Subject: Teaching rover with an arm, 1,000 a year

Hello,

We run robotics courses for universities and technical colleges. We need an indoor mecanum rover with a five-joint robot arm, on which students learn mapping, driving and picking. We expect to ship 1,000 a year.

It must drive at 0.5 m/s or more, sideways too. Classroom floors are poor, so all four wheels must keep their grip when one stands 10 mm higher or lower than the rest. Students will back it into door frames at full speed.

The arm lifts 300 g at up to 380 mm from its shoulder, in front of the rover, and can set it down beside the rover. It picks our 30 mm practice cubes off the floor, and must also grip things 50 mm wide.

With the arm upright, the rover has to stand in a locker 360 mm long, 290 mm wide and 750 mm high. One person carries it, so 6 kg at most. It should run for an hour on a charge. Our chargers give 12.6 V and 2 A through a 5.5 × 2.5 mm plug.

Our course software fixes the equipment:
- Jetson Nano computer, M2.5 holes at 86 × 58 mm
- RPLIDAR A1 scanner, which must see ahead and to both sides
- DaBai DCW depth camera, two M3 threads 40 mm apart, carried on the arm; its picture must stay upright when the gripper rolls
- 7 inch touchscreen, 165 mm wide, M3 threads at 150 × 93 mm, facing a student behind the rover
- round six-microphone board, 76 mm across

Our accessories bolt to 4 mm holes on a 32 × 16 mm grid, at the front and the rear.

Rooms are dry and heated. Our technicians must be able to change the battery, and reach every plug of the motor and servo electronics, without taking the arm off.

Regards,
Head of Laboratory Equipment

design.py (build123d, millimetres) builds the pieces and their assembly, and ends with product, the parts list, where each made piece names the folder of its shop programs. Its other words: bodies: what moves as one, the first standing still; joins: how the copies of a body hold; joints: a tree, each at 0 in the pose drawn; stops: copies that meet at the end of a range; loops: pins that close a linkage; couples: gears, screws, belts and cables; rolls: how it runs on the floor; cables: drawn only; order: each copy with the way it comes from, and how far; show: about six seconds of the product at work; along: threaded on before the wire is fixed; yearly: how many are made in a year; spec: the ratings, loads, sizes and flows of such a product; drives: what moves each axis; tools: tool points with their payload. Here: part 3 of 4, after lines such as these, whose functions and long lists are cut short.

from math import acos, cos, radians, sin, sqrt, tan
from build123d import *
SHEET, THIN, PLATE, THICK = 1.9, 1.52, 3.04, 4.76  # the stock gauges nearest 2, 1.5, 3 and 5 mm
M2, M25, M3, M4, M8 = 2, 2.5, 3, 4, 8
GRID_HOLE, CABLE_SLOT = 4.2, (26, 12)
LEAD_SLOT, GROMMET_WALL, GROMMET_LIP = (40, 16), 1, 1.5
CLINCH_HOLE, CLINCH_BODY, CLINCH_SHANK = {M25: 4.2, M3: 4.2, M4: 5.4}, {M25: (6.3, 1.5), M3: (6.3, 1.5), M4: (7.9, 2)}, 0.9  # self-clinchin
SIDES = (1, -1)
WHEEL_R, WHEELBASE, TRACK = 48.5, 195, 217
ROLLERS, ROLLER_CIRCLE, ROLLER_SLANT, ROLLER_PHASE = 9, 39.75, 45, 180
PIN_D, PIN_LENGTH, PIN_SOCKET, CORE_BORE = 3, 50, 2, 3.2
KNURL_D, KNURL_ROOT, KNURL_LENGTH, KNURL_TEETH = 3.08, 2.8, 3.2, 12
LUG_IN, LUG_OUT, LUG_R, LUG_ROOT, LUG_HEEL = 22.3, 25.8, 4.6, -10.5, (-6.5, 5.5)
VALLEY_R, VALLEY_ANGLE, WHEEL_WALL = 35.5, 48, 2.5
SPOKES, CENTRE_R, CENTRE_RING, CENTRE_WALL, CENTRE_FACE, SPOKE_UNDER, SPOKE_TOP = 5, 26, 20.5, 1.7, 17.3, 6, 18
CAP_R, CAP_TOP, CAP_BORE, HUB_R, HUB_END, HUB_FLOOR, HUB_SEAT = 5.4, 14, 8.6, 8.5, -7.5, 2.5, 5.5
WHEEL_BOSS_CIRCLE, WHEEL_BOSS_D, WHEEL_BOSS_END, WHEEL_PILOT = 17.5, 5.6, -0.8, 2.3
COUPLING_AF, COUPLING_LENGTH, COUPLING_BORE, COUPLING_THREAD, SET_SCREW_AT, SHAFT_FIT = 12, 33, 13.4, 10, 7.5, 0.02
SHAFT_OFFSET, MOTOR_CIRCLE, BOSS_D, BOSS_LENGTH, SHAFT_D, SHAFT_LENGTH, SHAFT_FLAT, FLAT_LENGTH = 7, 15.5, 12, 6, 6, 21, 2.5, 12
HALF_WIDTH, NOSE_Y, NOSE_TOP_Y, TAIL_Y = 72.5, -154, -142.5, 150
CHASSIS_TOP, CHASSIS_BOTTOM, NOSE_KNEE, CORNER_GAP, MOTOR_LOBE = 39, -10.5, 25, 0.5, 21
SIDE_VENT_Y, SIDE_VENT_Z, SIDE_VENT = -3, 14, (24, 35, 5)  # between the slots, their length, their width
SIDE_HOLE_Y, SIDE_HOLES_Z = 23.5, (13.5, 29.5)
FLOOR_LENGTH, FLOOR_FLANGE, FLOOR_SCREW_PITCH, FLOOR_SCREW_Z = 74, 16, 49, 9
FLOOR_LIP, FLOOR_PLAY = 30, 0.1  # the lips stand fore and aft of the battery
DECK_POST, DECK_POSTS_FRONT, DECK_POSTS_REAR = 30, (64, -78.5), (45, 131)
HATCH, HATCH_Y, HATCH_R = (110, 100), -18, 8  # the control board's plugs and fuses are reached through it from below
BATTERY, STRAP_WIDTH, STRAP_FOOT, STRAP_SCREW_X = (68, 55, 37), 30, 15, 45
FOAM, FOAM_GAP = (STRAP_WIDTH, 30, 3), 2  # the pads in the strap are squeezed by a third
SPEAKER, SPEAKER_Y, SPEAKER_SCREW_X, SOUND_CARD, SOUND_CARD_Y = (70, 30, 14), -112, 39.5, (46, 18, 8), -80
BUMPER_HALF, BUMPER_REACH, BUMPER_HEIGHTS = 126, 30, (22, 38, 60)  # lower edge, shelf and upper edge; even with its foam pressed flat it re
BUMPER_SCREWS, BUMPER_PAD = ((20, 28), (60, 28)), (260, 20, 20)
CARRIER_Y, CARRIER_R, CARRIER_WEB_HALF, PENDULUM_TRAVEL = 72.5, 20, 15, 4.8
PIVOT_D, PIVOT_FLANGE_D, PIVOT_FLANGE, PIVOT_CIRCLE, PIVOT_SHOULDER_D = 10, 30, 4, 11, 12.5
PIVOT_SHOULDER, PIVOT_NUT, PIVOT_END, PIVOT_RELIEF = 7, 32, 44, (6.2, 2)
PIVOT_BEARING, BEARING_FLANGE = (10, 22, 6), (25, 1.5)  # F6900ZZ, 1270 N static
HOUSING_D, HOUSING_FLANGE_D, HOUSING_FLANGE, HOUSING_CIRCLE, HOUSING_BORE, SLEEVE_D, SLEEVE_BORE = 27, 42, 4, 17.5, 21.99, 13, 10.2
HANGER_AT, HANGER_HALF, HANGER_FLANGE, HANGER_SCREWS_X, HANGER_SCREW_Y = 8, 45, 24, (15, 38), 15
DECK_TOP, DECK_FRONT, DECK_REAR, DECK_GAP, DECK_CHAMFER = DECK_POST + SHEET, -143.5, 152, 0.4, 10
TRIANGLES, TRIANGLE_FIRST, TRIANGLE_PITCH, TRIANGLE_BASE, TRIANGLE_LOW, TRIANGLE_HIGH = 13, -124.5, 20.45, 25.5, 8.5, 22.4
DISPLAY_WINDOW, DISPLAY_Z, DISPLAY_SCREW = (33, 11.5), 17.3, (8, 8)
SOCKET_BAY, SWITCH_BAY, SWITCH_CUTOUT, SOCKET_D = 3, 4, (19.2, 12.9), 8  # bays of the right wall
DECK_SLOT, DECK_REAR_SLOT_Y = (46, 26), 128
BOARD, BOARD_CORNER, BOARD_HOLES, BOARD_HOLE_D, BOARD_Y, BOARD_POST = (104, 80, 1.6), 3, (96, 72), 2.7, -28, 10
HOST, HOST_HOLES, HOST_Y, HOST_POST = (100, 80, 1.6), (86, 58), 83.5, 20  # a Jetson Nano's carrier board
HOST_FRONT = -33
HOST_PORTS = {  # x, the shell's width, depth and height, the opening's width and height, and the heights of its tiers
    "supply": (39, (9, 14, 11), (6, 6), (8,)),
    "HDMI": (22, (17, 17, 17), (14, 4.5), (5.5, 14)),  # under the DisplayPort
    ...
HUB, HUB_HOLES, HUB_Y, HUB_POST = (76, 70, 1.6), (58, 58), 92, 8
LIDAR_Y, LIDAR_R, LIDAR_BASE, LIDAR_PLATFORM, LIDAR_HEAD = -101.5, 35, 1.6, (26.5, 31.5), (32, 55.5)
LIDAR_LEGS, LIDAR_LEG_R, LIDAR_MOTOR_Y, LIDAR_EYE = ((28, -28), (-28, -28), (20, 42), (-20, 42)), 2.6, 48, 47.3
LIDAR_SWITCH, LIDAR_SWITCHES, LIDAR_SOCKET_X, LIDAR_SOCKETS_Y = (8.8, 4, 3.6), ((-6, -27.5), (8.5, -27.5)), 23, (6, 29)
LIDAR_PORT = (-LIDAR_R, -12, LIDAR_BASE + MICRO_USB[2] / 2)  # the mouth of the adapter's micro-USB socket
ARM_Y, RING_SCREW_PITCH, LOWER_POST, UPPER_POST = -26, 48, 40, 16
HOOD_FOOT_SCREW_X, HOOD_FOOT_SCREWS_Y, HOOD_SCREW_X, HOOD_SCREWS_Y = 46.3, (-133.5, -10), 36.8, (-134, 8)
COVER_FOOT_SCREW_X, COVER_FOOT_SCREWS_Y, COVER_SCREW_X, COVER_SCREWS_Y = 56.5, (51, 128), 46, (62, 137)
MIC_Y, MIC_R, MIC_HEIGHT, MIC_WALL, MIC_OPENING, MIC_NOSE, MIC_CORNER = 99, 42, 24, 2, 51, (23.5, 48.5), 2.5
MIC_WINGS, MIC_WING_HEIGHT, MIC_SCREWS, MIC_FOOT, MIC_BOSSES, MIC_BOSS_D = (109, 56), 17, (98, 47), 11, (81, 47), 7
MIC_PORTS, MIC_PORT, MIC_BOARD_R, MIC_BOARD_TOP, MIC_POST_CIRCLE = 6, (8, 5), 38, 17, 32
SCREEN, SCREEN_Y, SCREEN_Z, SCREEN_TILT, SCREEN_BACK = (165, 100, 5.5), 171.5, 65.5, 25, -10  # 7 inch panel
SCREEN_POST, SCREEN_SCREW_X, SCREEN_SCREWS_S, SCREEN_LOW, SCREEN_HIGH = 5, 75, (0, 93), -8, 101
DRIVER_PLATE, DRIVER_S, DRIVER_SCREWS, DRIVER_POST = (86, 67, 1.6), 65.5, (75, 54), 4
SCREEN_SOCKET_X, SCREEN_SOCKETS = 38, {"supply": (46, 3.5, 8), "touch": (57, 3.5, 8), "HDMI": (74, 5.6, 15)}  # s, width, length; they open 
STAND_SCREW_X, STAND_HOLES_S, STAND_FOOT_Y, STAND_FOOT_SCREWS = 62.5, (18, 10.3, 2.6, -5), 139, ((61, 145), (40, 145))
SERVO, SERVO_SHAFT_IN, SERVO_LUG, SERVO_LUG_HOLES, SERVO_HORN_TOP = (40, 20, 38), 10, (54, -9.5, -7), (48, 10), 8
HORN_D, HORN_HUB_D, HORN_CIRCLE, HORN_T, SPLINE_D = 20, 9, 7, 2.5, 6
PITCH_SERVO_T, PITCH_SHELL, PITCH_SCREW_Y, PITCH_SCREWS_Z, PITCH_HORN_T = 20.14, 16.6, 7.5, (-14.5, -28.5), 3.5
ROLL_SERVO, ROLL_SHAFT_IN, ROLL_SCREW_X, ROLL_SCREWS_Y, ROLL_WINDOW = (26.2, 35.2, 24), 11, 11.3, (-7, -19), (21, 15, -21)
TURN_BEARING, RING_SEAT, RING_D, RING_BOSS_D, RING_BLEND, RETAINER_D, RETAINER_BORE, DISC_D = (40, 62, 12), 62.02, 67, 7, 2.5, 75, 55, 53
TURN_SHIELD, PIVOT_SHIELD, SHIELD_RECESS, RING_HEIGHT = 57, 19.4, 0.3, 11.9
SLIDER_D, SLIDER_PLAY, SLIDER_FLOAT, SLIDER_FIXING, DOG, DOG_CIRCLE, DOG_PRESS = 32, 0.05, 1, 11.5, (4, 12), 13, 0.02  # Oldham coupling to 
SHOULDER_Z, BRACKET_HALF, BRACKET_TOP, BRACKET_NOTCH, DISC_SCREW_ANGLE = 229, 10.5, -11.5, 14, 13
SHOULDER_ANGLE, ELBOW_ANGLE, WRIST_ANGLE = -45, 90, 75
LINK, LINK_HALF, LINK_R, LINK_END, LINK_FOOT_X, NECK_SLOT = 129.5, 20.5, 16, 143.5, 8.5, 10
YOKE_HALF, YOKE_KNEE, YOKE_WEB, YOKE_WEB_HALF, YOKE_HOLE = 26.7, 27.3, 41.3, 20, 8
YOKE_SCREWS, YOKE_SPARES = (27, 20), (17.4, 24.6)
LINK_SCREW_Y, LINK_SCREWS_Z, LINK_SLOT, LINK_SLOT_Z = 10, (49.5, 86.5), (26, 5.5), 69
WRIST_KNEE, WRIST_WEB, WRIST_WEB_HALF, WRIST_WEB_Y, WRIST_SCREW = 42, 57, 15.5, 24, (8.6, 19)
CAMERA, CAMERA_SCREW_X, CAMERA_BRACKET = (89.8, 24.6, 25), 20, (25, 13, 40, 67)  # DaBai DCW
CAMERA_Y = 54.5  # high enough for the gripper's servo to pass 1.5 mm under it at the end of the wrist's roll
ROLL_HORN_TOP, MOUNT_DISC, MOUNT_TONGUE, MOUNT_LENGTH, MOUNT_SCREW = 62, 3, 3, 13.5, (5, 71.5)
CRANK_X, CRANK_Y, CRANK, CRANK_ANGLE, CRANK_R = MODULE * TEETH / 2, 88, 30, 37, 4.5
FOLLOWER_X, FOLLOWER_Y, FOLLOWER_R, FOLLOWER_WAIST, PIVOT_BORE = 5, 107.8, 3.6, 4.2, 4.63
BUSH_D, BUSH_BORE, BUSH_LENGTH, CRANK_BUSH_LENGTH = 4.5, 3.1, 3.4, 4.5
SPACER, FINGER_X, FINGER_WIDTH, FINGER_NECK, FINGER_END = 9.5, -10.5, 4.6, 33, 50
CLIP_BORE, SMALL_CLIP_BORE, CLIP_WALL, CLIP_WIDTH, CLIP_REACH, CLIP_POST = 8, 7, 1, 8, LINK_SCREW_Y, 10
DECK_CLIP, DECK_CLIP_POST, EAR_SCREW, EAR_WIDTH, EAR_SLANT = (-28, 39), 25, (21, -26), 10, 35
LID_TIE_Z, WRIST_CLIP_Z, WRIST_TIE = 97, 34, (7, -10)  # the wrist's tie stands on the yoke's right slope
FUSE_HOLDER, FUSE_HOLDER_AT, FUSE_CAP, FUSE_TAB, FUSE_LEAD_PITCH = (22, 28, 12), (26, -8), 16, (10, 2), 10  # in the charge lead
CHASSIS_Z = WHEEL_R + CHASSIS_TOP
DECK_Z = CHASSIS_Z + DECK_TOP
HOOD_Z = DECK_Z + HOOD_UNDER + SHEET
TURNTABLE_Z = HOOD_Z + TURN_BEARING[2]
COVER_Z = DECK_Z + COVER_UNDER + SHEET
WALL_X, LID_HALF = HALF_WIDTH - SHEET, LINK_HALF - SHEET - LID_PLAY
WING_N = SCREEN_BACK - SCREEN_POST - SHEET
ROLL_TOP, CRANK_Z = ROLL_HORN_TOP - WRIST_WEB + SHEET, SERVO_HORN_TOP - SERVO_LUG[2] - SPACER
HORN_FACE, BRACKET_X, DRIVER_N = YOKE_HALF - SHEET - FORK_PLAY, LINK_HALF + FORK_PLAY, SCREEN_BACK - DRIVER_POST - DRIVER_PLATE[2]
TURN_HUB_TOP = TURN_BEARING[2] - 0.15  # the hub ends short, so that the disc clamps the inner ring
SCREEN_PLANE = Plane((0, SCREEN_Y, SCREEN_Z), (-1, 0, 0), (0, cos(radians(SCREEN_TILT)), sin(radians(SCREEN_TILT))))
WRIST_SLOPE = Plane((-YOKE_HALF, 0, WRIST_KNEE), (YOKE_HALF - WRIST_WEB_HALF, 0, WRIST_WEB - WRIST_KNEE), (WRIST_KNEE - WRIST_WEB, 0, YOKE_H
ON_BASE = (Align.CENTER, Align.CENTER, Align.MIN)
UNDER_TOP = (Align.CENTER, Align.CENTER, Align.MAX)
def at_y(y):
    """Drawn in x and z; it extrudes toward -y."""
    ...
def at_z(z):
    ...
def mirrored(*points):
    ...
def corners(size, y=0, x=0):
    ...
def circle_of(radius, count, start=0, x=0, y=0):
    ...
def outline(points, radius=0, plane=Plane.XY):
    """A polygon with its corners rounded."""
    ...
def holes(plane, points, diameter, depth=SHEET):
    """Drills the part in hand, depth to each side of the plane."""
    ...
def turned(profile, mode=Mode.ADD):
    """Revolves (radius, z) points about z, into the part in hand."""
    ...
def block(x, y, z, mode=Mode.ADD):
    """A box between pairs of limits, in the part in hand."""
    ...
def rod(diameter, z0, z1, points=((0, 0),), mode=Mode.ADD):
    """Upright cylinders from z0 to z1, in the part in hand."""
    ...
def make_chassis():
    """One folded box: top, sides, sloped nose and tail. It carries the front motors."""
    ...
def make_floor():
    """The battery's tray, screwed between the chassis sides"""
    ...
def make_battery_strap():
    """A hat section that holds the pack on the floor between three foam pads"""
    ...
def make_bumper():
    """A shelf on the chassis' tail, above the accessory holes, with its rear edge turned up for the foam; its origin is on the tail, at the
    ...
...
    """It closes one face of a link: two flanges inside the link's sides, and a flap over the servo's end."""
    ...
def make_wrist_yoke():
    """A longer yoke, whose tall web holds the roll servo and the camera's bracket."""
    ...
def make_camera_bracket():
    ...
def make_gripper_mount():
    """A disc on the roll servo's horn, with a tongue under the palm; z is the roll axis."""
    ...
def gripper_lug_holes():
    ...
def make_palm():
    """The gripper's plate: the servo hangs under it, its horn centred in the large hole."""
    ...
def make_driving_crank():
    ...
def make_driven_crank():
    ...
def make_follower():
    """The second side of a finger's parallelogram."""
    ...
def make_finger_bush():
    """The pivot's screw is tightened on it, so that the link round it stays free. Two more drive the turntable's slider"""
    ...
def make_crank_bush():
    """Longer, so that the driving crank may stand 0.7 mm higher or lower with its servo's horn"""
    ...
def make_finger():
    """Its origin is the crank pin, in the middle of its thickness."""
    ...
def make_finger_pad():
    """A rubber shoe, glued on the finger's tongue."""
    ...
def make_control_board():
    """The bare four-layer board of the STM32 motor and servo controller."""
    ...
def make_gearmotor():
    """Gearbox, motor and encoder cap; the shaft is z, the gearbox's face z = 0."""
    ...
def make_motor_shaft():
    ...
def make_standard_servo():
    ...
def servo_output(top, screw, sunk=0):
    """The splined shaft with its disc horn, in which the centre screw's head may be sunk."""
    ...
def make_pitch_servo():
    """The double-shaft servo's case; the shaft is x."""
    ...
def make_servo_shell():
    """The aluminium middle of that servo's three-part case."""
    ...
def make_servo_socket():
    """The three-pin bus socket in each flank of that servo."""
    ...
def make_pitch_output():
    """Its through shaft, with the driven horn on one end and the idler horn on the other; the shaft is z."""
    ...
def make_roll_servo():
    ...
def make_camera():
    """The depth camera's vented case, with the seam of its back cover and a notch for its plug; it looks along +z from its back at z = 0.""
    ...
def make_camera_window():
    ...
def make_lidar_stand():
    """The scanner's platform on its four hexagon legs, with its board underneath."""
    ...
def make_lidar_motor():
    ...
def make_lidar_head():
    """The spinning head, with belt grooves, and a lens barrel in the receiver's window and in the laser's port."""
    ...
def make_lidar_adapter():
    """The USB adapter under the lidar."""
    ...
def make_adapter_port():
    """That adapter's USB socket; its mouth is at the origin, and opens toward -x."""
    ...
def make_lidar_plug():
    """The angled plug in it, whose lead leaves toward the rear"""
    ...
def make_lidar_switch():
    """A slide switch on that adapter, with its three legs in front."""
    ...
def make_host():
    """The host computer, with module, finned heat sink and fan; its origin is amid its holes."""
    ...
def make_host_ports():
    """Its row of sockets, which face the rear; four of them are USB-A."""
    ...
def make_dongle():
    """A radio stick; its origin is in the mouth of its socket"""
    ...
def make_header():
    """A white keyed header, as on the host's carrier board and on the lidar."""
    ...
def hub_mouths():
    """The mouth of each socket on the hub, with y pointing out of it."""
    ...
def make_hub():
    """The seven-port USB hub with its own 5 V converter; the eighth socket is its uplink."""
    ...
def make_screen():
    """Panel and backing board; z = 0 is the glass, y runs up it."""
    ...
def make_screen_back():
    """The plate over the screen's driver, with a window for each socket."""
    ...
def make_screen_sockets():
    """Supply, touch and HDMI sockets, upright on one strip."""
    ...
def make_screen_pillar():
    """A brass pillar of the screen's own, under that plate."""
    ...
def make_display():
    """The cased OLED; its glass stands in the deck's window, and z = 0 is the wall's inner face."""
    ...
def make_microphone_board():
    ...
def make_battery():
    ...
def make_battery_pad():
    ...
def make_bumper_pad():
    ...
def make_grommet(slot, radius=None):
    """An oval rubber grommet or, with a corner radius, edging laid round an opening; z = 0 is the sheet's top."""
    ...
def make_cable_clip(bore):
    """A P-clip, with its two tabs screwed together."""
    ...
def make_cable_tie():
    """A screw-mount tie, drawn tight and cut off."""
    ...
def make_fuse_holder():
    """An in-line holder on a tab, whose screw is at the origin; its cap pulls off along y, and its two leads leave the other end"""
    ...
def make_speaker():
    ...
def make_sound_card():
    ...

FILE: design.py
def make_switch():
    """A 21 x 15 snap-in rocker switch."""
    with BuildPart() as switch:
        Box(19, 12.7, 11, align=UNDER_TOP)
        Box(21, 15, 2, align=ON_BASE)
        extrude(outline([(-8.3, 2), (8.3, 2), (8.3, 5), (0, 3.2), (-8.3, 3)], plane=at_y(0)), 5, both=True)
        extrude(outline([(-9.5, -7), (9.5, -7), (10, -SHEET - 0.05), (-10, -SHEET - 0.05)], plane=at_y(0)), 2, both=True)
        for x in (-3.5, 3.5):
            block((x - 0.4, x + 0.4), (-2.4, 2.4), (-17, -11))
    return switch.part


def make_charge_socket():
    with BuildPart() as socket:
        turned([(0, -13), (3.25, -13), (3.25, -8), (SOCKET_D / 2, -8), (SOCKET_D / 2, 0), (5, 0), (5, 2), (2.8, 2), (2.8, -7), (1.25, -7), (1.25, 0), (0, 0)])
    return socket.part


# Standard parts
PAN_HEADS, BUTTON_HEADS = {M2: (4, 1.6), 2.2: (4.2, 1.8), M25: (5, 2.1), 2.9: (5.5, 2.4), M3: (5.6, 2.4), M4: (8, 3.1)}, {M3: (5.7, 1.65), M4: (7.6, 2.2)}
WASHER_M3, WASHER_M8 = (3.2, 7, 0.5), (8.4, 16, 1.6)  # ISO 7089
PITCHES = {M2: 0.4, M25: 0.45, M3: 0.5, M4: 0.7, SOCKET_D: 1}
POST_SIZES = {M25: (4.5, 4), M3: (5, 6), M4: (7, 5)}  # across the flats, length of the stud


def pan_screw(d, length, tip=0.12):
    """ISO 7045, with a cross recess; a long tip makes it a tapping screw."""
    head, height = PAN_HEADS[d]
    with BuildPart() as screw:
        turned([(0, -length), (d * max(0.5 - tip, 0.1), -length), (d / 2, tip * d - length), (d / 2, 0), (head / 2, 0), (head / 2, 0.45 * height), (0.42 * head, 0.8 * height), (0.3 * head, height), (0, height)])
        with BuildSketch(at_z(height)):
            Rectangle(0.5 * head, 0.13 * head)
            Rectangle(0.13 * head, 0.5 * head)
        extrude(amount=-0.55 * height, mode=Mode.SUBTRACT)
    return screw.part


def socket_screw(d, length, head):
    """A screw with a hexagon socket, under a head given as (radius, z) points."""
    with BuildPart() as screw:
        turned([(0, -length), (0.38 * d, -length), (d / 2, 0.12 * d - length), (d / 2, 0), *head, (0, head[-1][1])])
        with BuildSketch(at_z(head[-1][1])):
            RegularPolygon(0.25 * d + 0.2, 6, major_radius=False)
        extrude(amount=-0.33 * d, mode=Mode.SUBTRACT)
    return screw.part


def button_screw(d, length):
    """ISO 7380."""
    head, height = BUTTON_HEADS[d]
    return socket_screw(d, length, [(head / 2, 0), (head / 2, 0.15 * height), (0.45 * head, 0.45 * height), (0.36 * head, 0.78 * height), (0.23 * head, height)])


def nut(d, flats, height, collar=0):
    with BuildPart() as part:
        with BuildSketch():
            RegularPolygon(flats / 2, 6, major_radius=False)
        extrude(amount=height)
        if collar:
            turned([(0, height), (0.47 * flats, height), (0.47 * flats, height + 0.6 * collar), (0.4 * flats, height + collar), (0, height + collar)])
        holes(at_z(0), [(0, 0)], d, height + collar)
    return part.part


def ring(bore, outside, width, flange=None, corner=0, shield=0):
    """A washer, a spacer or one ring of a bearing; an outer ring has the shields, which lie below its faces."""
    with BuildPart() as part:
        rod(outside, 0, width)
        if flange:
            rod(flange[0], 0, flange[1])
        holes(at_z(0), [(0, 0)], bore, width)
        for z in (0, width) if shield else ():
            holes(at_z(z), [(0, 0)], shield, SHIELD_RECESS)
        if corner:
            chamfer(part.edges().filter_by(GeomType.CIRCLE).group_by(SortBy.RADIUS)[0], corner)
    return part.part


def clinch_nut(d):
    body, height = CLINCH_BODY[d]
    with BuildPart() as part:
        rod(body, 0, height)
        rod(CLINCH_HOLE[d], -CLINCH_SHANK, 0)
        holes(at_z(0), [(0, 0)], d, height)
    return part.part


def post_ends(d, length):
    """The length of a standoff's stud, and the depth of its tapped hole."""
    return min(POST_SIZES[d][1], length - 1), min(length - 0.8, 10)


def post(d, length):
    """A hexagon standoff: a stud below z = 0, a tapped hole in its top."""
    stud, depth = post_ends(d, length)
    with BuildPart() as part:
        with BuildSketch():
            RegularPolygon(POST_SIZES[d][0] / 2, 6, major_radius=False)
        extrude(amount=length)
        rod(d, -stud, 0)
        holes(at_z(length), [(0, 0)], d, depth)
    return part.part


def dowel(d, length):
    """ISO 2338."""
    with BuildPart() as pin:
        rod(d, 0, length)
        chamfer(pin.edges().filter_by(GeomType.CIRCLE), 0.3)
    return pin.part


def make_roller_pin():
    """A dowel pin with a straight knurl at the end that goes in last."""
    crests, roots = circle_of(KNURL_D / 2, KNURL_TEETH), circle_of(KNURL_ROOT / 2, KNURL_TEETH, 180 / KNURL_TEETH)
    with BuildPart() as pin:
        rod(PIN_D, 0, PIN_LENGTH - KNURL_LENGTH)
        chamfer(pin.edges().group_by(Axis.Z)[0], 0.3)
        with BuildSketch(at_z(PIN_LENGTH)):
            Polygon(*[p for tooth in zip(crests, roots) for p in tooth], align=None)
        extrude(amount=-KNURL_LENGTH)
    return pin.part


# Places. A screw's place has its z pointing out of the work.
def facing(origin, z, x=None):
    return Plane(origin, x or ((0, 0, 1) if abs(z[2]) < 0.5 else (1, 0, 0)), z).location


def on_top(points, z, frame=Location()):
    return [frame * Pos(x, y, z) for x, y in points]


def from_below(points, z, frame=Location()):
    return [frame * Pos(x, y, z) * Rot(180, 0, 0) for x, y in points]


def on_flanks(points, half, frame=Location()):
    """At (y, z) points, on the faces at x = half and x = -half."""
    return [frame * facing((side * half, y, z), (side, 0, 0)) for side in SIDES for y, z in points]


UP, DOWN, LEFT, RIGHT, FRONT, REAR = (0, 0, 1), (0, 0, -1), (1, 0, 0), (-1, 0, 0), (0, -1, 0), (0, 1, 0)
FLIP = Rot(0, 180, 0)
deck_top, deck_under = Pos(0, 0, DECK_Z), DECK_Z - SHEET

# Wheels: front left, front right, rear left, rear right. Seen from above, their top rollers form an X.
WHEELS = ("front left wheel", "front right wheel", "rear left wheel", "rear right wheel")
HANDS = (1, -1, -1, 1)
wheels = [facing((side * TRACK / 2, y, WHEEL_R), (side, 0, 0)) for y in (-WHEELBASE / 2, WHEELBASE / 2) for side in SIDES]
motors = [wheel * Pos(0, 0, WALL_X - TRACK / 2) for wheel in wheels]
spun = [wheel * Rot(0, 0, ROLLER_PHASE) for wheel in wheels]
couplings = [wheel * Pos(0, 0, HUB_FLOOR - COUPLING_LENGTH) * Rot(0, 0, -90) for wheel in spun]
rollers = [wheel * Rot(0, 0, 360 * k / ROLLERS) * Pos(ROLLER_CIRCLE, 0, 0) * Rot(-hand * ROLLER_SLANT, 0, 0) for wheel, hand in zip(spun, HANDS) for k in range(ROLLERS)]
pivot = facing((0, CARRIER_Y, WHEEL_R + SHAFT_OFFSET), (0, -1, 0))
pivot_bearings = [pivot * Pos(0, 0, PIVOT_SHOULDER), pivot * Pos(0, 0, PIVOT_NUT) * FLIP]
floor = Pos(0, SIDE_VENT_Y, WHEEL_R + CHASSIS_BOTTOM)
battery = floor * Pos(0, 0, SHEET)
lidar = deck_top * Pos(0, LIDAR_Y, 0)
lidar_port = lidar * Pos(*LIDAR_PORT)
host, hub = deck_top * Pos(0, HOST_Y, HOST_POST), deck_top * Pos(0, HUB_Y, HUB_POST)
board = Pos(0, BOARD_Y, DECK_Z - BOARD_POST) * FLIP
microphone = Pos(0, MIC_Y, COVER_Z)
screen = deck_top * SCREEN_PLANE.location
hub_sockets = {name: hub * mouth for name, mouth in hub_mouths().items()}
display = facing((0, DECK_FRONT + SHEET, CHASSIS_Z), (0, -1, 0), (1, 0, 0))
bay_z = CHASSIS_Z + (TRIANGLE_LOW + TRIANGLE_HIGH) / 2
switch = facing((-HALF_WIDTH, TRIANGLE_FIRST + (SWITCH_BAY + 0.5) * TRIANGLE_PITCH, bay_z), (-1, 0, 0), (0, 1, 0))
charge_socket = facing((-HALF_WIDTH, TRIANGLE_FIRST + SOCKET_BAY * TRIANGLE_PITCH, bay_z), (-1, 0, 0))
fuse_holder = facing((-WALL_X, SIDE_VENT_Y - SIDE_HOLE_Y, WHEEL_R + SIDE_HOLES_Z[0]), LEFT, FRONT)

# The arm's frames, from the base out
ring_screws = corners((RING_SCREW_PITCH, RING_SCREW_PITCH), ARM_Y)
turntable = Pos(0, ARM_Y, HOOD_Z)
base_servo = Pos(0, ARM_Y, DECK_Z + LOWER_POST + PLATE - SERVO_LUG[1]) * Rot(0, 0, 90)
shoulder = Pos(0, ARM_Y, SHOULDER_Z)
upper_arm = shoulder * Rot(SHOULDER_ANGLE, 0, 0)
elbow = upper_arm * Pos(0, 0, LINK)
forearm = elbow * Rot(ELBOW_ANGLE, 0, 0)
wrist = forearm * Pos(0, 0, LINK)
hand = wrist * Rot(WRIST_ANGLE, 0, 0)
links, pitch_servos = (upper_arm, forearm), (shoulder, elbow, wrist)
link_halves = [link * Rot(0, 0, turn) for link in links for turn in (0, 180)]
horns = (upper_arm, forearm, hand * Rot(45, 0, 0))
roll_servo = hand * Pos(0, 0, WRIST_WEB - SHEET)
camera = roll_servo * Pos(0, CAMERA_Y, 0)
palm = hand * facing((0, 0, 0), (0, 1, 0), (-1, 0, 0))
grip_servo = palm * Pos(CRANK_X, CRANK_Y, CRANK_Z - SERVO_HORN_TOP) * Rot(0, 0, 180)
cranks = [palm * Pos(side * CRANK_X, CRANK_Y, z) * Rot(0, 0, -side * CRANK_ANGLE) for side, z in zip(SIDES, (CRANK_Z, THICK + (BUSH_LENGTH - PLATE) / 2))]
throw = CRANK * sin(radians(CRANK_ANGLE)), CRANK * cos(radians(CRANK_ANGLE))
crank_pins = mirrored((CRANK_X + throw[0], CRANK_Y + throw[1]))
follower_roots, knuckles = mirrored((FOLLOWER_X, FOLLOWER_Y)), mirrored((FOLLOWER_X + throw[0], FOLLOWER_Y + throw[1]))
fingers = [palm * Pos(x, y, THICK / 2) * Rot(0, turn, 0) for (x, y), turn in zip(crank_pins, (0, 180))]
followers = [palm * Pos(side * FOLLOWER_X, FOLLOWER_Y, z + (BUSH_LENGTH - PLATE) / 2) * Rot(0, 0, -side * CRANK_ANGLE) for z in (THICK, -BUSH_LENGTH) for side in SIDES]

# The harness' holders, from the deck out. On the links, the clips' posts stand in for two of the rear lid's screws.
deck_clip, ear_way = facing((*DECK_CLIP, DECK_Z), UP, FRONT), (0, sin(radians(EAR_SLANT)), cos(radians(EAR_SLANT)))
clip_posts = [
    shoulder * facing((-BRACKET_X, *EAR_SCREW), RIGHT, ear_way), *[link * facing((-LINK_HALF, LINK_SCREW_Y, z), RIGHT, FRONT) for link in links for z in LINK_SCREWS_Z],
    hand * facing((-YOKE_HALF, CLIP_REACH, WRIST_CLIP_Z), RIGHT, FRONT),
]
clips = [deck_clip * Pos(0, 0, DECK_CLIP_POST), *[place * Pos(0, 0, CLIP_POST) for place in clip_posts]]
spacer_screws = from_below(gripper_lug_holes(), SERVO_LUG[1] - SERVO_LUG[2] - SPACER, palm)
ties = [
    shoulder * facing((SHEET - BRACKET_X, *EAR_SCREW), LEFT, ear_way), *[link * facing((0, LINK_R, LID_TIE_Z), REAR, LEFT) for link in links],
    hand * WRIST_SLOPE.location * Pos(*WRIST_TIE), spacer_screws[2] * Rot(0, 0, 90),
]

# Fasteners, by kind
places = {
    "Motor screw": [p for motor in motors[:2] for p in on_top(circle_of(MOTOR_CIRCLE, 6, 30, SHAFT_OFFSET), SHEET, motor)],
    "Rear motor screw": [p for motor in motors[2:] for p in on_top(circle_of(MOTOR_CIRCLE, 6, 30, SHAFT_OFFSET), PLATE, motor)],
    "Set screw": [c * facing((0, -SHAFT_FLAT - 4, SET_SCREW_AT), (0, -1, 0)) for c in couplings],
    "Wheel screw": [wheel * Pos(0, 0, HUB_SEAT) for wheel in spun],
    "Flange screw": [p for wheel in spun for p in from_below(circle_of(WHEEL_BOSS_CIRCLE, SPOKES), -WHEEL_WALL, wheel)],
    "Roller pin": [roller * Pos(0, 0, LUG_IN + PIN_SOCKET) * FLIP for roller in rollers],
    "Pivot screw": from_below(circle_of(PIVOT_CIRCLE, 4, 45), -PLATE, pivot) + from_below(circle_of(HOUSING_CIRCLE, 4, 45), HANGER_AT, pivot),
    "Hanger screw": on_top(mirrored(*[(x, CARRIER_Y - HANGER_AT - HANGER_SCREW_Y) for x in HANGER_SCREWS_X]), CHASSIS_Z),
    "Floor screw": on_flanks(mirrored((FLOOR_SCREW_PITCH / 2, FLOOR_SCREW_Z)), HALF_WIDTH, floor),
    "Bumper screw": [facing((x, TAIL_Y + SHEET, WHEEL_R + z), REAR) for x, z in mirrored(*BUMPER_SCREWS)],
    "Strap screw": on_top(mirrored((STRAP_SCREW_X, 0)), SHEET + THIN, floor),
    "Speaker screw": on_top(mirrored((SPEAKER_SCREW_X, SPEAKER_Y)), CHASSIS_Z + 2),
    "Deck post": on_top(mirrored(DECK_POSTS_FRONT), CHASSIS_Z) + from_below(mirrored(DECK_POSTS_REAR), deck_under),
    "Deck knob": on_top(mirrored(DECK_POSTS_FRONT), DECK_Z),
    "Deck screw": from_below(mirrored(DECK_POSTS_REAR), CHASSIS_Z - SHEET),
    "Display screw": on_top(mirrored(DISPLAY_SCREW), SHEET, display),
    "Board post": from_below(corners(BOARD_HOLES, BOARD_Y), DECK_Z),
    "Hub post": on_top(corners(HUB_HOLES, HUB_Y), DECK_Z),
    "Host post": on_top(corners(HOST_HOLES, HOST_Y), DECK_Z),
    "Board screw": on_top(corners(BOARD_HOLES), BOARD[2], board) + on_top(corners(HUB_HOLES), HUB[2], hub) + on_top(corners(HOST_HOLES), HOST[2], host),
    "Lidar screw": from_below(LIDAR_LEGS, -SHEET, lidar),
    "Foot screw": on_top(mirrored((HOOD_FOOT_SCREW_X, HOOD_FOOT_SCREWS_Y[0]), (COVER_FOOT_SCREW_X, COVER_FOOT_SCREWS_Y[0])), DECK_Z + SHEET),
    "Under screw": from_below(mirrored((HOOD_FOOT_SCREW_X, HOOD_FOOT_SCREWS_Y[1]), (COVER_FOOT_SCREW_X, COVER_FOOT_SCREWS_Y[1]), *STAND_FOOT_SCREWS), deck_under),
    "Top screw": on_top(mirrored(*[(HOOD_SCREW_X, y) for y in HOOD_SCREWS_Y]), HOOD_Z) + on_top(mirrored(*[(COVER_SCREW_X, y) for y in COVER_SCREWS_Y]), COVER_Z),
    "Housing screw": on_top(corners(MIC_SCREWS), MIC_FOOT, microphone),
    "Microphone screw": from_below(circle_of(MIC_POST_CIRCLE, 3, 90), MIC_BOARD_TOP - 1.6, microphone),
    "Screen post": from_below(mirrored(*[(SCREEN_SCREW_X, s) for s in SCREEN_SCREWS_S]), SCREEN_BACK, screen),
    "Screen screw": from_below(mirrored(*[(SCREEN_SCREW_X, s) for s in SCREEN_SCREWS_S]), WING_N, screen),
    "Stand screw": from_below(mirrored(*[(STAND_SCREW_X, s) for s in STAND_HOLES_S[::2]]), WING_N - PLATE, screen),
    "Screen pillar": from_below(corners(DRIVER_SCREWS, DRIVER_S - 2), SCREEN_BACK, screen),
    "Pillar screw": from_below(corners(DRIVER_SCREWS, DRIVER_S - 2), DRIVER_N, screen),
    "Lidar switch": on_top(LIDAR_SWITCHES, LIDAR_BASE, lidar),
    "Lower post": on_top(ring_screws, DECK_Z),
    "Upper post": on_top(ring_screws, DECK_Z + LOWER_POST + PLATE),
    "Lug screw": on_top(servo_lug_holes(), SERVO_LUG[2], base_servo),
    "Hub screw": on_top(circle_of(HORN_CIRCLE, 2), SERVO_HORN_TOP + BUSH_LENGTH, base_servo),
    "Hub dowel": on_top(circle_of(DOG_CIRCLE, 2), TURN_HUB_TOP - DOG[1] - 0.5, turntable),
    "Ring screw": on_top(ring_screws, TURNTABLE_Z + SHEET),
    "Disc screw": on_top(disc_screws(), TURN_BEARING[2] + SHEET, turntable),
    "Bracket screw": on_top(turntable_screws(), TURN_BEARING[2] + 2 * SHEET, turntable),

    "Servo screw": [p for servo, half in zip(pitch_servos, (BRACKET_X, LINK_HALF, LINK_HALF)) for p in on_flanks(mirrored(*[(PITCH_SCREW_Y, z) for z in PITCH_SCREWS_Z]), half, servo)]
    + on_top(mirrored(*[(ROLL_SCREW_X, y) for y in ROLL_SCREWS_Y]), SHEET, roll_servo),
    "Horn screw": [p for horn in horns for p in on_flanks(circle_of(HORN_CIRCLE, 4), YOKE_HALF, horn)],
    "Centre screw": [p for horn in horns for p in on_flanks([(0, 0)], HORN_FACE, horn)] + [servo * Pos(0, 0, SERVO_HORN_TOP) for servo in (base_servo, grip_servo)]
    + on_top([(0, 0)], ROLL_HORN_TOP - HORN_T, hand),
    "Yoke screw": [p for link in links for p in from_below(corners(YOKE_SCREWS), YOKE_WEB - SHEET, link)] + on_top(mirrored(WRIST_SCREW), WRIST_WEB, hand),
    "Lid screw": [link * facing((side * LINK_HALF, y, z), (side, 0, 0)) for link in links for side, y in ((1, LINK_SCREW_Y), (1, -LINK_SCREW_Y), (-1, -LINK_SCREW_Y)) for z in LINK_SCREWS_Z],
    "Camera screw": from_below(mirrored((CAMERA_SCREW_X, 0)), -SHEET, camera),
    "Mount screw": on_top(circle_of(HORN_CIRCLE, 2, 90), ROLL_HORN_TOP + MOUNT_DISC, hand),
    "Palm screw": on_top(mirrored(MOUNT_SCREW), THICK, palm),
    "Spacer": on_top(gripper_lug_holes(), -SPACER, palm),
    "Spacer screw": [*spacer_screws[:2], ties[4] * Pos(0, 0, CLIP_WALL), spacer_screws[3]],
    "Crank screw": on_top(circle_of(HORN_CIRCLE, 2, 90), PLATE, cranks[0]),
    "Finger bush": on_top([(-CRANK_X, CRANK_Y)] + follower_roots + knuckles + crank_pins[1:], THICK, palm) + from_below(follower_roots + knuckles, 0, palm)
    + on_top(circle_of(HORN_CIRCLE, 2), SERVO_HORN_TOP, base_servo),  # these two drive the turntable's slider
    "Finger screw": on_top(follower_roots + knuckles, THICK + BUSH_LENGTH, palm),
    "Crank pivot screw": from_below([(-CRANK_X, CRANK_Y)], 0, palm) + on_top(crank_pins[:1], THICK + CRANK_BUSH_LENGTH, palm) + on_top(crank_pins[1:], THICK + BUSH_LENGTH, palm),
    "Finger locknut": on_top([(-CRANK_X, CRANK_Y)], THICK + BUSH_LENGTH + WASHER_M3[2], palm) + from_below(follower_roots + knuckles, -BUSH_LENGTH, palm) + from_below(crank_pins, 0, palm),
    "Battery pad": on_top([(0, 0)], BATTERY[2] + FOAM_GAP, battery) + on_flanks([(0, BATTERY[2] / 2)], BATTERY[0] / 2 + FOAM_GAP, battery),
    "Lead grommet": on_top([(0, WHEELBASE / 2)], CHASSIS_Z) + on_top([(0, DECK_REAR_SLOT_Y)], DECK_Z),
    "Deck clip post": [deck_clip],
    "Clip post": clip_posts,
    "Cable clip": clips[:3],
    "Small clip": clips[3:],
    "Clip screw": [clip * Pos(0, 0, 2 * CLIP_WALL) for clip in clips],
    "Cable tie": ties,
    "Tie screw": [tie * Pos(0, 0, CLIP_WALL) for tie in ties[1:4]],
    "Tie nut": [ties[0] * Pos(0, 0, CLIP_WALL), *[tie * Pos(0, 0, -THIN) * FLIP for tie in ties[1:3]]],
    "Fuse screw": from_below([(0, 0)], -SHEET, fuse_holder),
    "Fuse nut": on_top([(0, 0)], FUSE_TAB[1], fuse_holder),
}


def behind(screws, depth=2 * SHEET):
    return [screw * Pos(0, 0, -depth) * FLIP for screw in screws]


# The clinch nuts of each sheet, by their size
clinched = {
    "Chassis-1": {M4: behind(places["Deck post"][:2], SHEET) + behind(places["Bumper screw"]), M3: behind(places["Speaker screw"], SHEET + 2)},
    "Hanger-1": {M4: behind(places["Hanger screw"], SHEET + PLATE)},
    "Floor-1": {M4: behind(places["Floor screw"], 2 * SHEET + FLOOR_PLAY), M3: behind(places["Strap screw"], SHEET + THIN)},
    "Deck-1": {M4: behind(places["Deck post"][2:], SHEET) + behind(places["Foot screw"]), M3: behind(places["Lower post"] + [deck_clip], SHEET), M25: behind(places["Hub post"] + places["Host post"], SHEET)},
    **{f"Hood {side}-1": {M4: behind([places["Under screw"][k]]), M3: behind(places["Top screw"][k:4:2])} for k, side in enumerate(("left", "right"))},
    **{f"Cover {side}-1": {M4: behind([places["Under screw"][k + 2]]), M3: behind(places["Top screw"][k + 4::2])} for k, side in enumerate(("left", "right"))},
    "Cover top-1": {M3: behind(places["Housing screw"], MIC_FOOT + SHEET)},
    "Screen stand-1": {M4: behind(places["Under screw"][4:], SHEET + PLATE)},
    **{f"Screen wing-{k + 1}": {M4: behind(places["Stand screw"][k::2], SHEET + PLATE)} for k in range(2)},
    **{f"Link side-{n + 1}": {M3: on_top(corners(YOKE_SCREWS)[::2], YOKE_WEB + SHEET, half)} for n, half in enumerate(link_halves)},
    **{f"Link lid-{n + 1}": {M3: behind(on_flanks([(LINK_SCREW_Y, z) for z in LINK_SCREWS_Z], LID_HALF, half), THIN)} for n, half in enumerate(link_halves)},
    "Wrist yoke-1": {M3: behind([clip_posts[-1], ties[3]], SHEET)},
    "Camera bracket-1": {M3: behind(places["Yoke screw"][8:])},
}
nut_sheets = {d: [sheet for sheet, nuts in clinched.items() for _ in nuts.get(d, ())] for d in CLINCH_HOLE}
places.update({f"Clinch nut M{d}": [place for nuts in clinched.values() for place in nuts.get(d, ())] for d in CLINCH_HOLE})


def copies(name, piece):
    return [place * piece for place in places[name]]


if __name__ == "__main__":
    gearmotor, motor_shaft, coupling, wheel_centre = make_gearmotor(), make_motor_shaft(), make_coupling(), make_wheel_centre()
    outer_right, outer_left, inner_right, inner_left = make_outer_flange_right(), make_outer_flange_left(), make_inner_flange_right(), make_inner_flange_left()
    core, tread, yoke, link_side, lid, wing = make_roller_core(), make_roller_tread(), make_yoke(), make_link_side(), make_link_lid(), make_screen_wing()
    pitch_servo, servo_shell, servo_socket, pitch_output = make_pitch_servo(), make_servo_shell(), make_servo_socket(), make_pitch_output()
    follower, finger, pad, header = make_follower(), make_finger(), make_finger_pad(), make_header()
    pivot_inner, pivot_outer = ring(PIVOT_BEARING[0], 13.6, PIVOT_BEARING[2], corner=0.3), ring(13.8, PIVOT_BEARING[1], PIVOT_BEARING[2], BEARING_FLANGE, shield=PIVOT_SHIELD)
    assembly = Compound(children=[
        Pos(0, 0, WHEEL_R) * make_chassis(),  # Chassis-1
        Pos(0, TAIL_Y, WHEEL_R) * make_bumper(),  # Bumper-1
        Pos(0, TAIL_Y + BUMPER_REACH, WHEEL_R + BUMPER_HEIGHTS[2]) * make_bumper_pad(),  # Bumper pad-1
        floor * make_floor(),  # Floor-1
        battery * make_battery(),  # Battery-1
        *copies("Battery pad", make_battery_pad()),  # Battery pad
        battery * make_battery_strap(),  # Battery strap-1
        Pos(0, SPEAKER_Y, CHASSIS_Z) * make_speaker(),  # Speaker-1
        Pos(0, SOUND_CARD_Y, CHASSIS_Z) * make_sound_card(),  # Sound card-1
        Pos(pivot.position) * Pos(0, -HANGER_AT, 0) * make_hanger(),  # Hanger-1
        Pos(pivot.position) * make_carrier(),  # Carrier-1
        pivot * Pos(0, 0, PIVOT_SHOULDER + BEARING_FLANGE[1]) * make_pivot_housing(),  # Pivot housing-1
        pivot * make_pivot_shaft(),  # Pivot shaft-1
        pivot * Pos(0, 0, PIVOT_SHOULDER + PIVOT_BEARING[2]) * make_pivot_sleeve(),  # Pivot sleeve-1
        *[place * pivot_outer for place in pivot_bearings],  # Pivot bearing outer
        *[place * pivot_inner for place in pivot_bearings],  # Pivot bearing inner
        pivot * Pos(0, 0, PIVOT_NUT) * ring(*WASHER_M8),  # Pivot washer-1
        pivot * Pos(0, 0, PIVOT_NUT + WASHER_M8[2]) * nut(M8, 13, 6.8, 2.4),  # Pivot nut-1
        *[place * gearmotor for place in motors],  # Gearmotor
        *[place * Rot(0, 0, ROLLER_PHASE) * motor_shaft for place in motors],  # Motor shaft
        *[place * coupling for place in couplings],  # Coupling
        *[place * wheel_centre for place in spun],  # Wheel centre
        *[place * outer_right for place in spun[::3]],  # Outer flange right
        *[place * outer_left for place in spun[1:3]],  # Outer flange left
        *[place * Rot(180, 0, 0) * inner_right for place in spun[::3]],  # Inner flange right
        *[place * Rot(180, 0, 0) * inner_left for place in spun[1:3]],  # Inner flange left
        *[place * core for place in rollers],  # Roller core
        *[place * tread for place in rollers],  # Roller tread
        Pos(0, 0, CHASSIS_Z) * make_deck(),  # Deck-1
        display * make_display(),  # Display-1
        switch * make_switch(),  # Main switch-1
        charge_socket * make_charge_socket(),  # Charge socket-1
        charge_socket * Pos(0, 0, -SHEET) * FLIP * nut(SOCKET_D, 13, 4),  # Socket nut-1
        board * make_control_board(),  # Control board-1
        hub * make_hub(),  # USB hub-1
        host * make_host(),  # Host-1
        host * make_host_ports(),  # Host ports-1
        *[host * Pos(x, y, HOST[2]) * header for x, y in ((38.5, -21), (45.5, -12), (45.5, 1), (45.5, 14))],  # Host header
        hub_sockets["Wi-Fi"] * make_dongle(),  # Wireless adapter-1
        hub_sockets["gamepad"] * make_dongle(),  # Gamepad receiver-1
        lidar * make_lidar_adapter(),  # Lidar adapter-1
        lidar_port * make_adapter_port(),  # Adapter port-1
        lidar_port * make_lidar_plug(),  # Lidar plug-1
        *copies("Lidar switch", make_lidar_switch()),  # Lidar switch
        lidar * Pos(LIDAR_SOCKET_X, LIDAR_SOCKETS_Y[0], LIDAR_BASE) * header,  # Adapter socket-1
        lidar * Pos(LIDAR_SOCKET_X, LIDAR_SOCKETS_Y[1], LIDAR_PLATFORM[0]) * FLIP * header,  # Lidar socket-1
        lidar * make_lidar_stand(),  # Lidar stand-1
        lidar * make_lidar_motor(),  # Lidar motor-1
        lidar * make_lidar_head(),  # Lidar head-1
        deck_top * make_hood_left(),  # Hood left-1
        deck_top * make_hood_right(),  # Hood right-1
        Pos(0, 0, HOOD_Z - SHEET) * make_hood_top(),  # Hood top-1
        deck_top * make_cover_left(),  # Cover left-1
        deck_top * make_cover_right(),  # Cover right-1
        Pos(0, 0, COVER_Z - SHEET) * make_cover_top(),  # Cover top-1
        microphone * make_microphone_housing(),  # Microphone housing-1
        microphone * Pos(0, 0, MIC_BOARD_TOP) * make_microphone_board(),  # Microphone array-1
        deck_top * make_screen_stand(),  # Screen stand-1
        *[screen * Pos(0, 0, WING_N + SHEET / 2) * turn * wing for turn in (Location(), FLIP)],  # Screen wing
        screen * make_screen(),  # Screen-1
        screen * make_screen_back(),  # Screen back-1
        screen * make_screen_sockets(),  # Screen sockets-1
        *copies("Screen pillar", make_screen_pillar()),  # Screen pillar
        *copies("Pillar screw", pan_screw(M2, 4)),  # Pillar screw
        deck_top * Pos(0, ARM_Y, LOWER_POST) * make_servo_plate(),  # Servo plate-1
        base_servo * make_standard_servo(),  # Base servo-1
        base_servo * servo_output(SERVO_HORN_TOP, M3),  # Base horn-1
        turntable * make_turntable_ring(),  # Turntable ring-1
        turntable * ring(47.2, TURN_BEARING[1], TURN_BEARING[2], shield=TURN_SHIELD),  # Turntable bearing outer-1
        turntable * ring(TURN_BEARING[0], 47, TURN_BEARING[2], corner=0.6),  # Turntable bearing inner-1
        turntable * make_turntable_hub(),  # Turntable hub-1
        *copies("Hub dowel", dowel(*DOG)),  # Hub dowel
        base_servo * Pos(0, 0, SERVO_HORN_TOP) * Rot(0, 0, -90) * make_slider(),  # Slider-1
        Pos(0, ARM_Y, TURNTABLE_Z) * make_retainer(),  # Retainer-1
        Pos(0, ARM_Y, TURNTABLE_Z) * make_turntable_disc(),  # Turntable disc-1
        shoulder * make_shoulder_bracket(),  # Shoulder bracket-1
        *[place * pitch_servo for place in pitch_servos],  # Pitch servo
        *[place * servo_shell for place in pitch_servos],  # Servo shell
        *[place * turn * servo_socket for place in pitch_servos for turn in (Location(), Pos(0, 0, -12) * Rot(180, 0, 0))],  # Servo socket
        *[place * Rot(0, 90, 0) * pitch_output for place in horns],  # Pitch horns
        *[place * yoke for place in links],  # Yoke
        *[place * link_side for place in link_halves],  # Link side
        *[place * lid for place in link_halves],  # Link lid
        hand * make_wrist_yoke(),  # Wrist yoke-1
        roll_servo * make_roll_servo(),  # Roll servo-1
        roll_servo * servo_output(ROLL_TOP, M25, sunk=HORN_T),  # Roll horn-1
        roll_servo * Pos(0, 0, -SHEET) * make_camera_bracket(),  # Camera bracket-1
        camera * make_camera(),  # Depth camera-1
        camera * make_camera_window(),  # Camera window-1
        hand * Pos(0, 0, ROLL_HORN_TOP) * make_gripper_mount(),  # Gripper mount-1
        palm * make_palm(),  # Palm-1
        grip_servo * make_standard_servo(),  # Gripper servo-1
        cranks[0] * Pos(0, 0, -SERVO_HORN_TOP) * servo_output(SERVO_HORN_TOP, M3),  # Gripper horn-1
        cranks[0] * make_driving_crank(),  # Driving crank-1
        cranks[1] * Pos(0, 0, PLATE) * FLIP * make_driven_crank(),  # Driven crank-1
        palm * Pos(-CRANK_X, CRANK_Y, THICK + BUSH_LENGTH) * ring(*WASHER_M3),  # Crank washer-1
        *[place * follower for place in followers],  # Follower
        *[place * finger for place in fingers],  # Finger
        *[place * pad for place in fingers],  # Finger pad
        *copies("Finger bush", make_finger_bush()),  # Finger bush
        palm * Pos(*crank_pins[0], THICK) * make_crank_bush(),  # Crank bush-1
        Pos(0, HATCH_Y, CHASSIS_Z) * make_grommet(HATCH, HATCH_R),  # Hatch edging-1
        *copies("Lead grommet", make_grommet(LEAD_SLOT)),  # Lead grommet
        deck_top * Pos(-DECK_SLOT[0], DECK_SLOT[1]) * Rot(0, 0, 90) * make_grommet(CABLE_SLOT),  # Deck grommet-1
        *copies("Cable clip", make_cable_clip(CLIP_BORE)),  # Cable clip
        *copies("Small clip", make_cable_clip(SMALL_CLIP_BORE)),  # Small clip
        *copies("Cable tie", make_cable_tie()),  # Cable tie
        *copies("Deck clip post", post(M3, DECK_CLIP_POST)),  # Deck clip post
        *copies("Clip post", post(M3, CLIP_POST)),  # Clip post
        *copies("Clip screw", button_screw(M3, 6)),  # Clip screw
        *copies("Tie screw", button_screw(M3, 6)),  # Tie screw
        *copies("Tie nut", nut(M3, 5.5, 2.4)),  # Tie nut
        fuse_holder * make_fuse_holder(),  # Charge fuse-1
        *copies("Fuse screw", pan_screw(M4, 10)),  # Fuse screw
        *copies("Fuse nut", nut(M4, 7, 3.2, 1.8)),  # Fuse nut
        *copies("Clinch nut M4", clinch_nut(M4)),  # Clinch nut M4
        *copies("Clinch nut M3", clinch_nut(M3)),  # Clinch nut M3
        *copies("Clinch nut M2.5", clinch_nut(M25)),  # Clinch nut M2.5
        *copies("Motor screw", button_screw(M3, 6)),  # Motor screw
        *copies("Rear motor screw", button_screw(M3, 8)),  # Rear motor screw
        *copies("Set screw", socket_screw(M4, 4, [(M4 / 2 - 0.2, 0)])),  # Set screw
        *copies("Wheel screw", button_screw(M4, 10)),  # Wheel screw
        *copies("Flange screw", pan_screw(2.9, 9.5, 0.8)),  # Flange screw
        *copies("Roller pin", make_roller_pin()),  # Roller pin
        *copies("Pivot screw", pan_screw(M3, 8)),  # Pivot screw
        *copies("Hanger screw", button_screw(M4, 8)),  # Hanger screw
        *copies("Bumper screw", button_screw(M4, 6)),  # Bumper screw
        *copies("Floor screw", pan_screw(M4, 6)),  # Floor screw
        *copies("Strap screw", pan_screw(M3, 5)),  # Strap screw
        *copies("Speaker screw", pan_screw(M3, 6)),  # Speaker screw
        *copies("Deck post", post(M4, DECK_POST)),  # Deck post
        *copies("Deck knob", socket_screw(M4, 8, [(4.2, 0), (4.2, 4), (3.8, 4.4)])),  # Deck knob
        *copies("Deck screw", button_screw(M4, 8)),  # Deck screw
        *copies("Display screw", button_screw(M4, 6)),  # Display screw
        *copies("Board post", ring(M25, CLINCH_HOLE[M25], BOARD_POST)),  # Board post
        *copies("Hub post", post(M25, HUB_POST)),  # Hub post
        *copies("Host post", post(M25, HOST_POST)),  # Host post
        *copies("Board screw", pan_screw(M25, 5)),  # Board screw
        *copies("Lidar screw", pan_screw(M25, 10)),  # Lidar screw
        *copies("Foot screw", button_screw(M4, 6)),  # Foot screw
        *copies("Under screw", pan_screw(M4, 8)),  # Under screw
        *copies("Top screw", pan_screw(M3, 8)),  # Top screw
        *copies("Housing screw", pan_screw(M3, 16)),  # Housing screw
        *copies("Microphone screw", pan_screw(2.2, 6.5, 0.8)),  # Microphone screw
        *copies("Screen post", post(M3, SCREEN_POST)),  # Screen post
        *copies("Screen screw", button_screw(M3, 5)),  # Screen screw
        *copies("Stand screw", pan_screw(M4, 8)),  # Stand screw
        *copies("Lower post", post(M3, LOWER_POST)),  # Lower post
        *copies("Upper post", post(M3, UPPER_POST)),  # Upper post
        *copies("Lug screw", pan_screw(M3, 6)),  # Lug screw
        *copies("Hub screw", pan_screw(M3, 6)),  # Hub screw
        *copies("Ring screw", pan_screw(M3, 25)),  # Ring screw
        *copies("Disc screw", pan_screw(M3, 6)),  # Disc screw
        *copies("Bracket screw", button_screw(M3, 10)),  # Bracket screw
        *copies("Servo screw", pan_screw(M2, 6)),  # Servo screw
        *copies("Horn screw", pan_screw(M2, 5)),  # Horn screw
        *copies("Centre screw", pan_screw(M3, 6)),  # Centre screw
        *copies("Yoke screw", button_screw(M3, 6)),  # Yoke screw
        *copies("Lid screw", button_screw(M3, 6)),  # Lid screw
        *copies("Camera screw", button_screw(M3, 6)),  # Camera screw
        *copies("Mount screw", pan_screw(M25, 6)),  # Mount screw
        *copies("Palm screw", button_screw(M3, 8)),  # Palm screw
        *copies("Spacer", ring(3.2, 6, SPACER)),  # Spacer
        *copies("Spacer screw", pan_screw(M3, 16)),  # Spacer screw
        *copies("Crank screw", pan_screw(M3, 6)),  # Crank screw
        *copies("Finger screw", pan_screw(M3, 16)),  # Finger screw
        *copies("Crank pivot screw", pan_screw(M3, 14)),  # Crank pivot screw
        *copies("Finger locknut", nut(M3, 5.5, 2.4, 1.6)),  # Finger locknut
    ])


# Names, points and ways for the product's description
def named(piece, numbers=None):
    return [f"{piece}-{n + 1}" for n in (range(len(places[piece])) if numbers is None else numbers)]


def nth(piece, group, count):
    """The copies of a piece that belong to one of several like groups."""
    return named(piece, range(group * count, (group + 1) * count))


def point(frame, local=(0, 0, 0)):
    return [round(v, 4) for v in (frame * Pos(*local)).position]


def way(frame, local=(0, 0, 1)):
    return [round(v, 6) for v in ((frame * Pos(*local)).position - frame.position).normalized()]

def put(names, direction, travel=40):
    return {"put": [names] if isinstance(names, str) else names, "from": list(direction), "travel": travel}


def drive_in(piece, numbers=None, travel=20):
    """One step for each direction from which these fasteners come."""
    steps = {}
    for n in range(len(places[piece])) if numbers is None else numbers:
        steps.setdefault(tuple(way(places[piece][n])), []).append(f"{piece}-{n + 1}")
    return [put(names, direction, travel) for direction, names in steps.items()]


def nut_numbers(d, *sheets):
    return [n for n, owner in enumerate(nut_sheets[d]) if owner in sheets]


def nuts_in(*sheets):
    return [name for d in nut_sheets for name in named(f"Clinch nut M{d}", nut_numbers(d, *sheets))]


def with_nuts(sheet):
    return [{"put": [sheet]}, *[step for d in nut_sheets for step in drive_in(f"Clinch nut M{d}", nut_numbers(d, sheet), 5)]]


def put_with_nuts(sheet, direction):
    return [{"group": f"{sheet} with nuts", "steps": with_nuts(sheet)}, put(f"@{sheet} with nuts", direction)]


def thread(d, start, end, male=False):
    return {"male": male, "d": d, "pitch": PITCHES[d], "from": list(start), "to": list(end)}


def tapped(d, points, z0, z1):
    return [thread(d, (x, y, z0), (x, y, z1)) for x, y in points]


def made(folder, material, finish):
    return {"folder": folder, "material": material, "finish": finish}


def unit(name, finish, grams, threads=()):
    return {"bought": name, "finish": finish, "grams": grams, "threads": list(threads)}


def standard(name, finish="stainless steel"):
    return {"bought": name, "finish": finish}


def standoff(d, length, finish="brass"):
    stud, depth = post_ends(d, length)
    return {"bought": f"hexagon standoff M{d}x{length}+{stud}", "finish": finish, "material": "brass",
            "threads": [thread(d, (0, 0, 0), (0, 0, -stud), male=True), thread(d, (0, 0, length), (0, 0, length - depth))]}


def hinge(name, on, moves, frame, axis=(0, 0, 1), at=(0, 0, 0), **more):
    return {"name": name, "type": "hinge", "on": on, "moves": moves, "at": point(frame, at), "axis": way(frame, axis), **more}


def cable(d, finish, *stations):
    """Each station is a body, a frame, a point in that frame and the cable's direction there."""
    return {"d": d, "finish": finish, "through": [[body, point(frame, at), way(frame, along)] for body, frame, at, along in stations]}


def wires(count, *stations):
    """A lead of single black wires, side by side."""
    across, before, rows = Vector(way(stations[0][1], LEFT)), Vector(way(stations[0][1], stations[0][3])), []
    for body, at, along in cable(WIRE, BLACK_RUBBER, *stations)["through"]:
        ahead = Vector(along)
        across, before = across - (before + ahead) * (across.dot(ahead) / max(1 + before.dot(ahead), 0.01)), ahead
        rows.append([[body, [round(v, 3) for v in Vector(at) + across * WIRE * (k - (count - 1) / 2)], along] for k in range(count)])
    return [{"d": WIRE, "finish": BLACK_RUBBER, "through": list(wire)} for wire in zip(*rows)]


def fixed(at, along, frame=Location()):
    return "frame", frame, at, along


GREEN, BLACK, BLACK_PLASTIC, BLACK_STEEL = "#4cc857 anodised aluminium", "#242426 anodised aluminium", "#1d1d1f plastic", "blackened steel"
BLACK_RUBBER, WIRE, CHARGE_WIRE, BATTERY_WIRE = "black rubber", 1.1, 1.8, 3.5  # 22, 20 and 14 AWG
TRUNK, DROP, PLUG_LENGTH = 4, 2.4, 14  # three cores of 18 AWG in one sleeve, and three of 22 AWG
FOLDING, FLAT, NYLON = "aluminium 5052-H32", "aluminium 6061-T6", "PA6-GF30"
MOTOR_UNIT = "geared DC motor JGB37-520 12 V 8 W 1:56 with Hall encoder and soldered 20 AWG lead"
BASE_UNIT, GRIP_UNIT = "bus servo HTS-20H 11.1 V 1.96 N m", "bus servo HTS-21H 11.1 V 2.06 N m"
PITCH_UNIT, ROLL_UNIT = "double-shaft bus servo HTD-35H 11.1 V 3.43 N m", "bus servo HX-12H 11.1 V 1.18 N m"
LIDAR_UNIT, HOST_UNIT, CAMERA_UNIT = "lidar RPLIDAR A1 5 V 2 W with motor", "computer Jetson Nano 5 V 10 W with expansion headers, heat sink and fan", "depth camera DaBai DCW 5 V 2.3 W"
SCREEN_UNIT, ADAPTER_UNIT = "7 inch HDMI touchscreen 5 V 2.5 W", "lidar USB adapter 5 V"
PAYLOAD, GRIP_POINT = 0.3, point(palm, (0, crank_pins[0][1] + FINGER_END, THICK / 2))
WHEEL_HALVES = [(f"Outer flange {side}-{n}", f"Inner flange {side}-{n}") for side, n in (("right", 1), ("left", 1), ("left", 2), ("right", 2))]

# The control board's plugs, in its own coordinates, and how high their leads leave them
SERVO_PORTS = ("wrist servos", "arm servos", "base servos")
PLUGS = {
    "front left motor": (-29.5, -33.5), "front right motor": (3.5, -33.5), "rear left motor": (-22.5, 33.5), "rear right motor": (9.5, 33.5), "display": (-13, -35),
    "battery": (35.5, -33), "switch": (46.5, -25), "hub supply": (46, -14), "host supply": (-47, -13), "USB": (-47.5, 10), **{name: (45.5, -1 + 13.2 * k) for k, name in enumerate(SERVO_PORTS)},
}
PLUG_HEIGHT, OTHER_PLUG_HEIGHTS = 19, {"battery": 26, "switch": 15, "host supply": 12, "display": 10, "USB": 8}
SOCKET_X, SOCKET_Z = 11.2, -6  # the middle of a pitch servo's sockets

# The harness' holders on each body, in the order in which they are fitted, and where each lead lies in a clip
HOLDERS = {
    "frame": {"Deck clip post": [0], "Cable clip": [0], "Clip screw": [0]},
    "turret": {"Clip post": [0], "Cable tie": [0], "Tie nut": [0], "Cable clip": [1], "Clip screw": [1]},
    "upper arm": {"Clip post": [1, 2], "Cable clip": [2], "Small clip": [0], "Clip screw": [2, 3]},
    "forearm": {"Clip post": [3, 4], "Small clip": [1, 2], "Clip screw": [4, 5]},
    "wrist": {"Clip post": [5], "Small clip": [3], "Clip screw": [6], "Cable tie": [3], "Tie screw": [2]},
}
CLIP_BODIES = [body for body, holders in HOLDERS.items() for _ in holders["Clip screw"]]
SEATS = {"wrist servos": (2.1, 0.3), "camera": (-0.9, 2.2), "arm servos": (-1.9, -1.2), "base servos": (1.1, -2.7)}
SMALL_SEATS = {"wrist servos": (1.7, -0.3), "camera": (-1.3, 1.5), "arm servos": (-1.3, -1.9)}
SLEW_LOOP, SLEW_LOOP_R = (20, 31, 55), 25  # its centre above the deck


def plug(name, leaving=True, pin=(0, 0)):
    """A lead's two stations at the control board: its pin, and the back of its plug."""
    x, y = PLUGS[name][0] + pin[0], PLUGS[name][1] + pin[1]
    stations = [fixed((x, y, z), UP if leaving else DOWN, board) for z in (BOARD[2], OTHER_PLUG_HEIGHTS.get(name, PLUG_HEIGHT))]
    return stations if leaving else stations[::-1]


def host_port(name, tier=0):
    """A lead's two stations at the host: the back of its plug, and the socket."""
    x, _, _, tiers = HOST_PORTS[name]
    return [fixed((x, HOST_FRONT + HOST[1] + y, tiers[tier]), FRONT, host) for y in (PLUG_LENGTH, 0)]


def hub_port(name, leaving=False):
    return fixed((0, 0, 0), REAR if leaving else FRONT, hub_sockets[name])


def on_deck(at, along):
    return fixed(at, along, deck_top)


def screen_lead(d, socket, x, *stations):
    """From an angled plug in the screen's back, down past the microphone."""
    s = SCREEN_SOCKETS[socket][0]
    return cable(d, BLACK_RUBBER, fixed((SCREEN_SOCKET_X, s, DRIVER_N + 2), DOWN, screen), fixed((x, s - 12, DRIVER_N - 10), FRONT, screen), fixed((x - 6, 14, SCREEN_BACK - 13), FRONT, screen), *stations)


def held_on(body):
    return [name for piece, numbers in HOLDERS[body].items() for name in named(piece, numbers)]


def holder_steps(body):
    return [step for piece, numbers in HOLDERS[body].items() for step in drive_in(piece, numbers, 10)]


def wheel_steps(w):
    """A wheel is built aside: centre, flanges, screws, then each roller and its pin."""
    inward = way(wheels[w], DOWN)
    steps = [{"put": [f"Wheel centre-{w + 1}"]}, put(WHEEL_HALVES[w][0], inward), put(WHEEL_HALVES[w][1], inward), *drive_in("Flange screw", range(SPOKES * w, SPOKES * (w + 1)))]
    for n in range(ROLLERS * w, ROLLERS * (w + 1)):
        steps += [
            {"group": f"roller {n + 1}", "steps": [{"put": [f"Roller core-{n + 1}"]}, put(f"Roller tread-{n + 1}", way(rollers[n]), 50)]},
            put(f"@roller {n + 1}", way(rollers[n], LEFT), 25),
            put(f"Roller pin-{n + 1}", way(rollers[n], DOWN), PIN_LENGTH + 5),
        ]
    return [
        put(f"Coupling-{w + 1}", way(wheels[w]), 20), *drive_in("Set screw", [w], 10),
        {"group": WHEELS[w], "steps": steps}, put(f"@{WHEELS[w]}", way(wheels[w]), 45), *drive_in("Wheel screw", [w], 30),
    ]
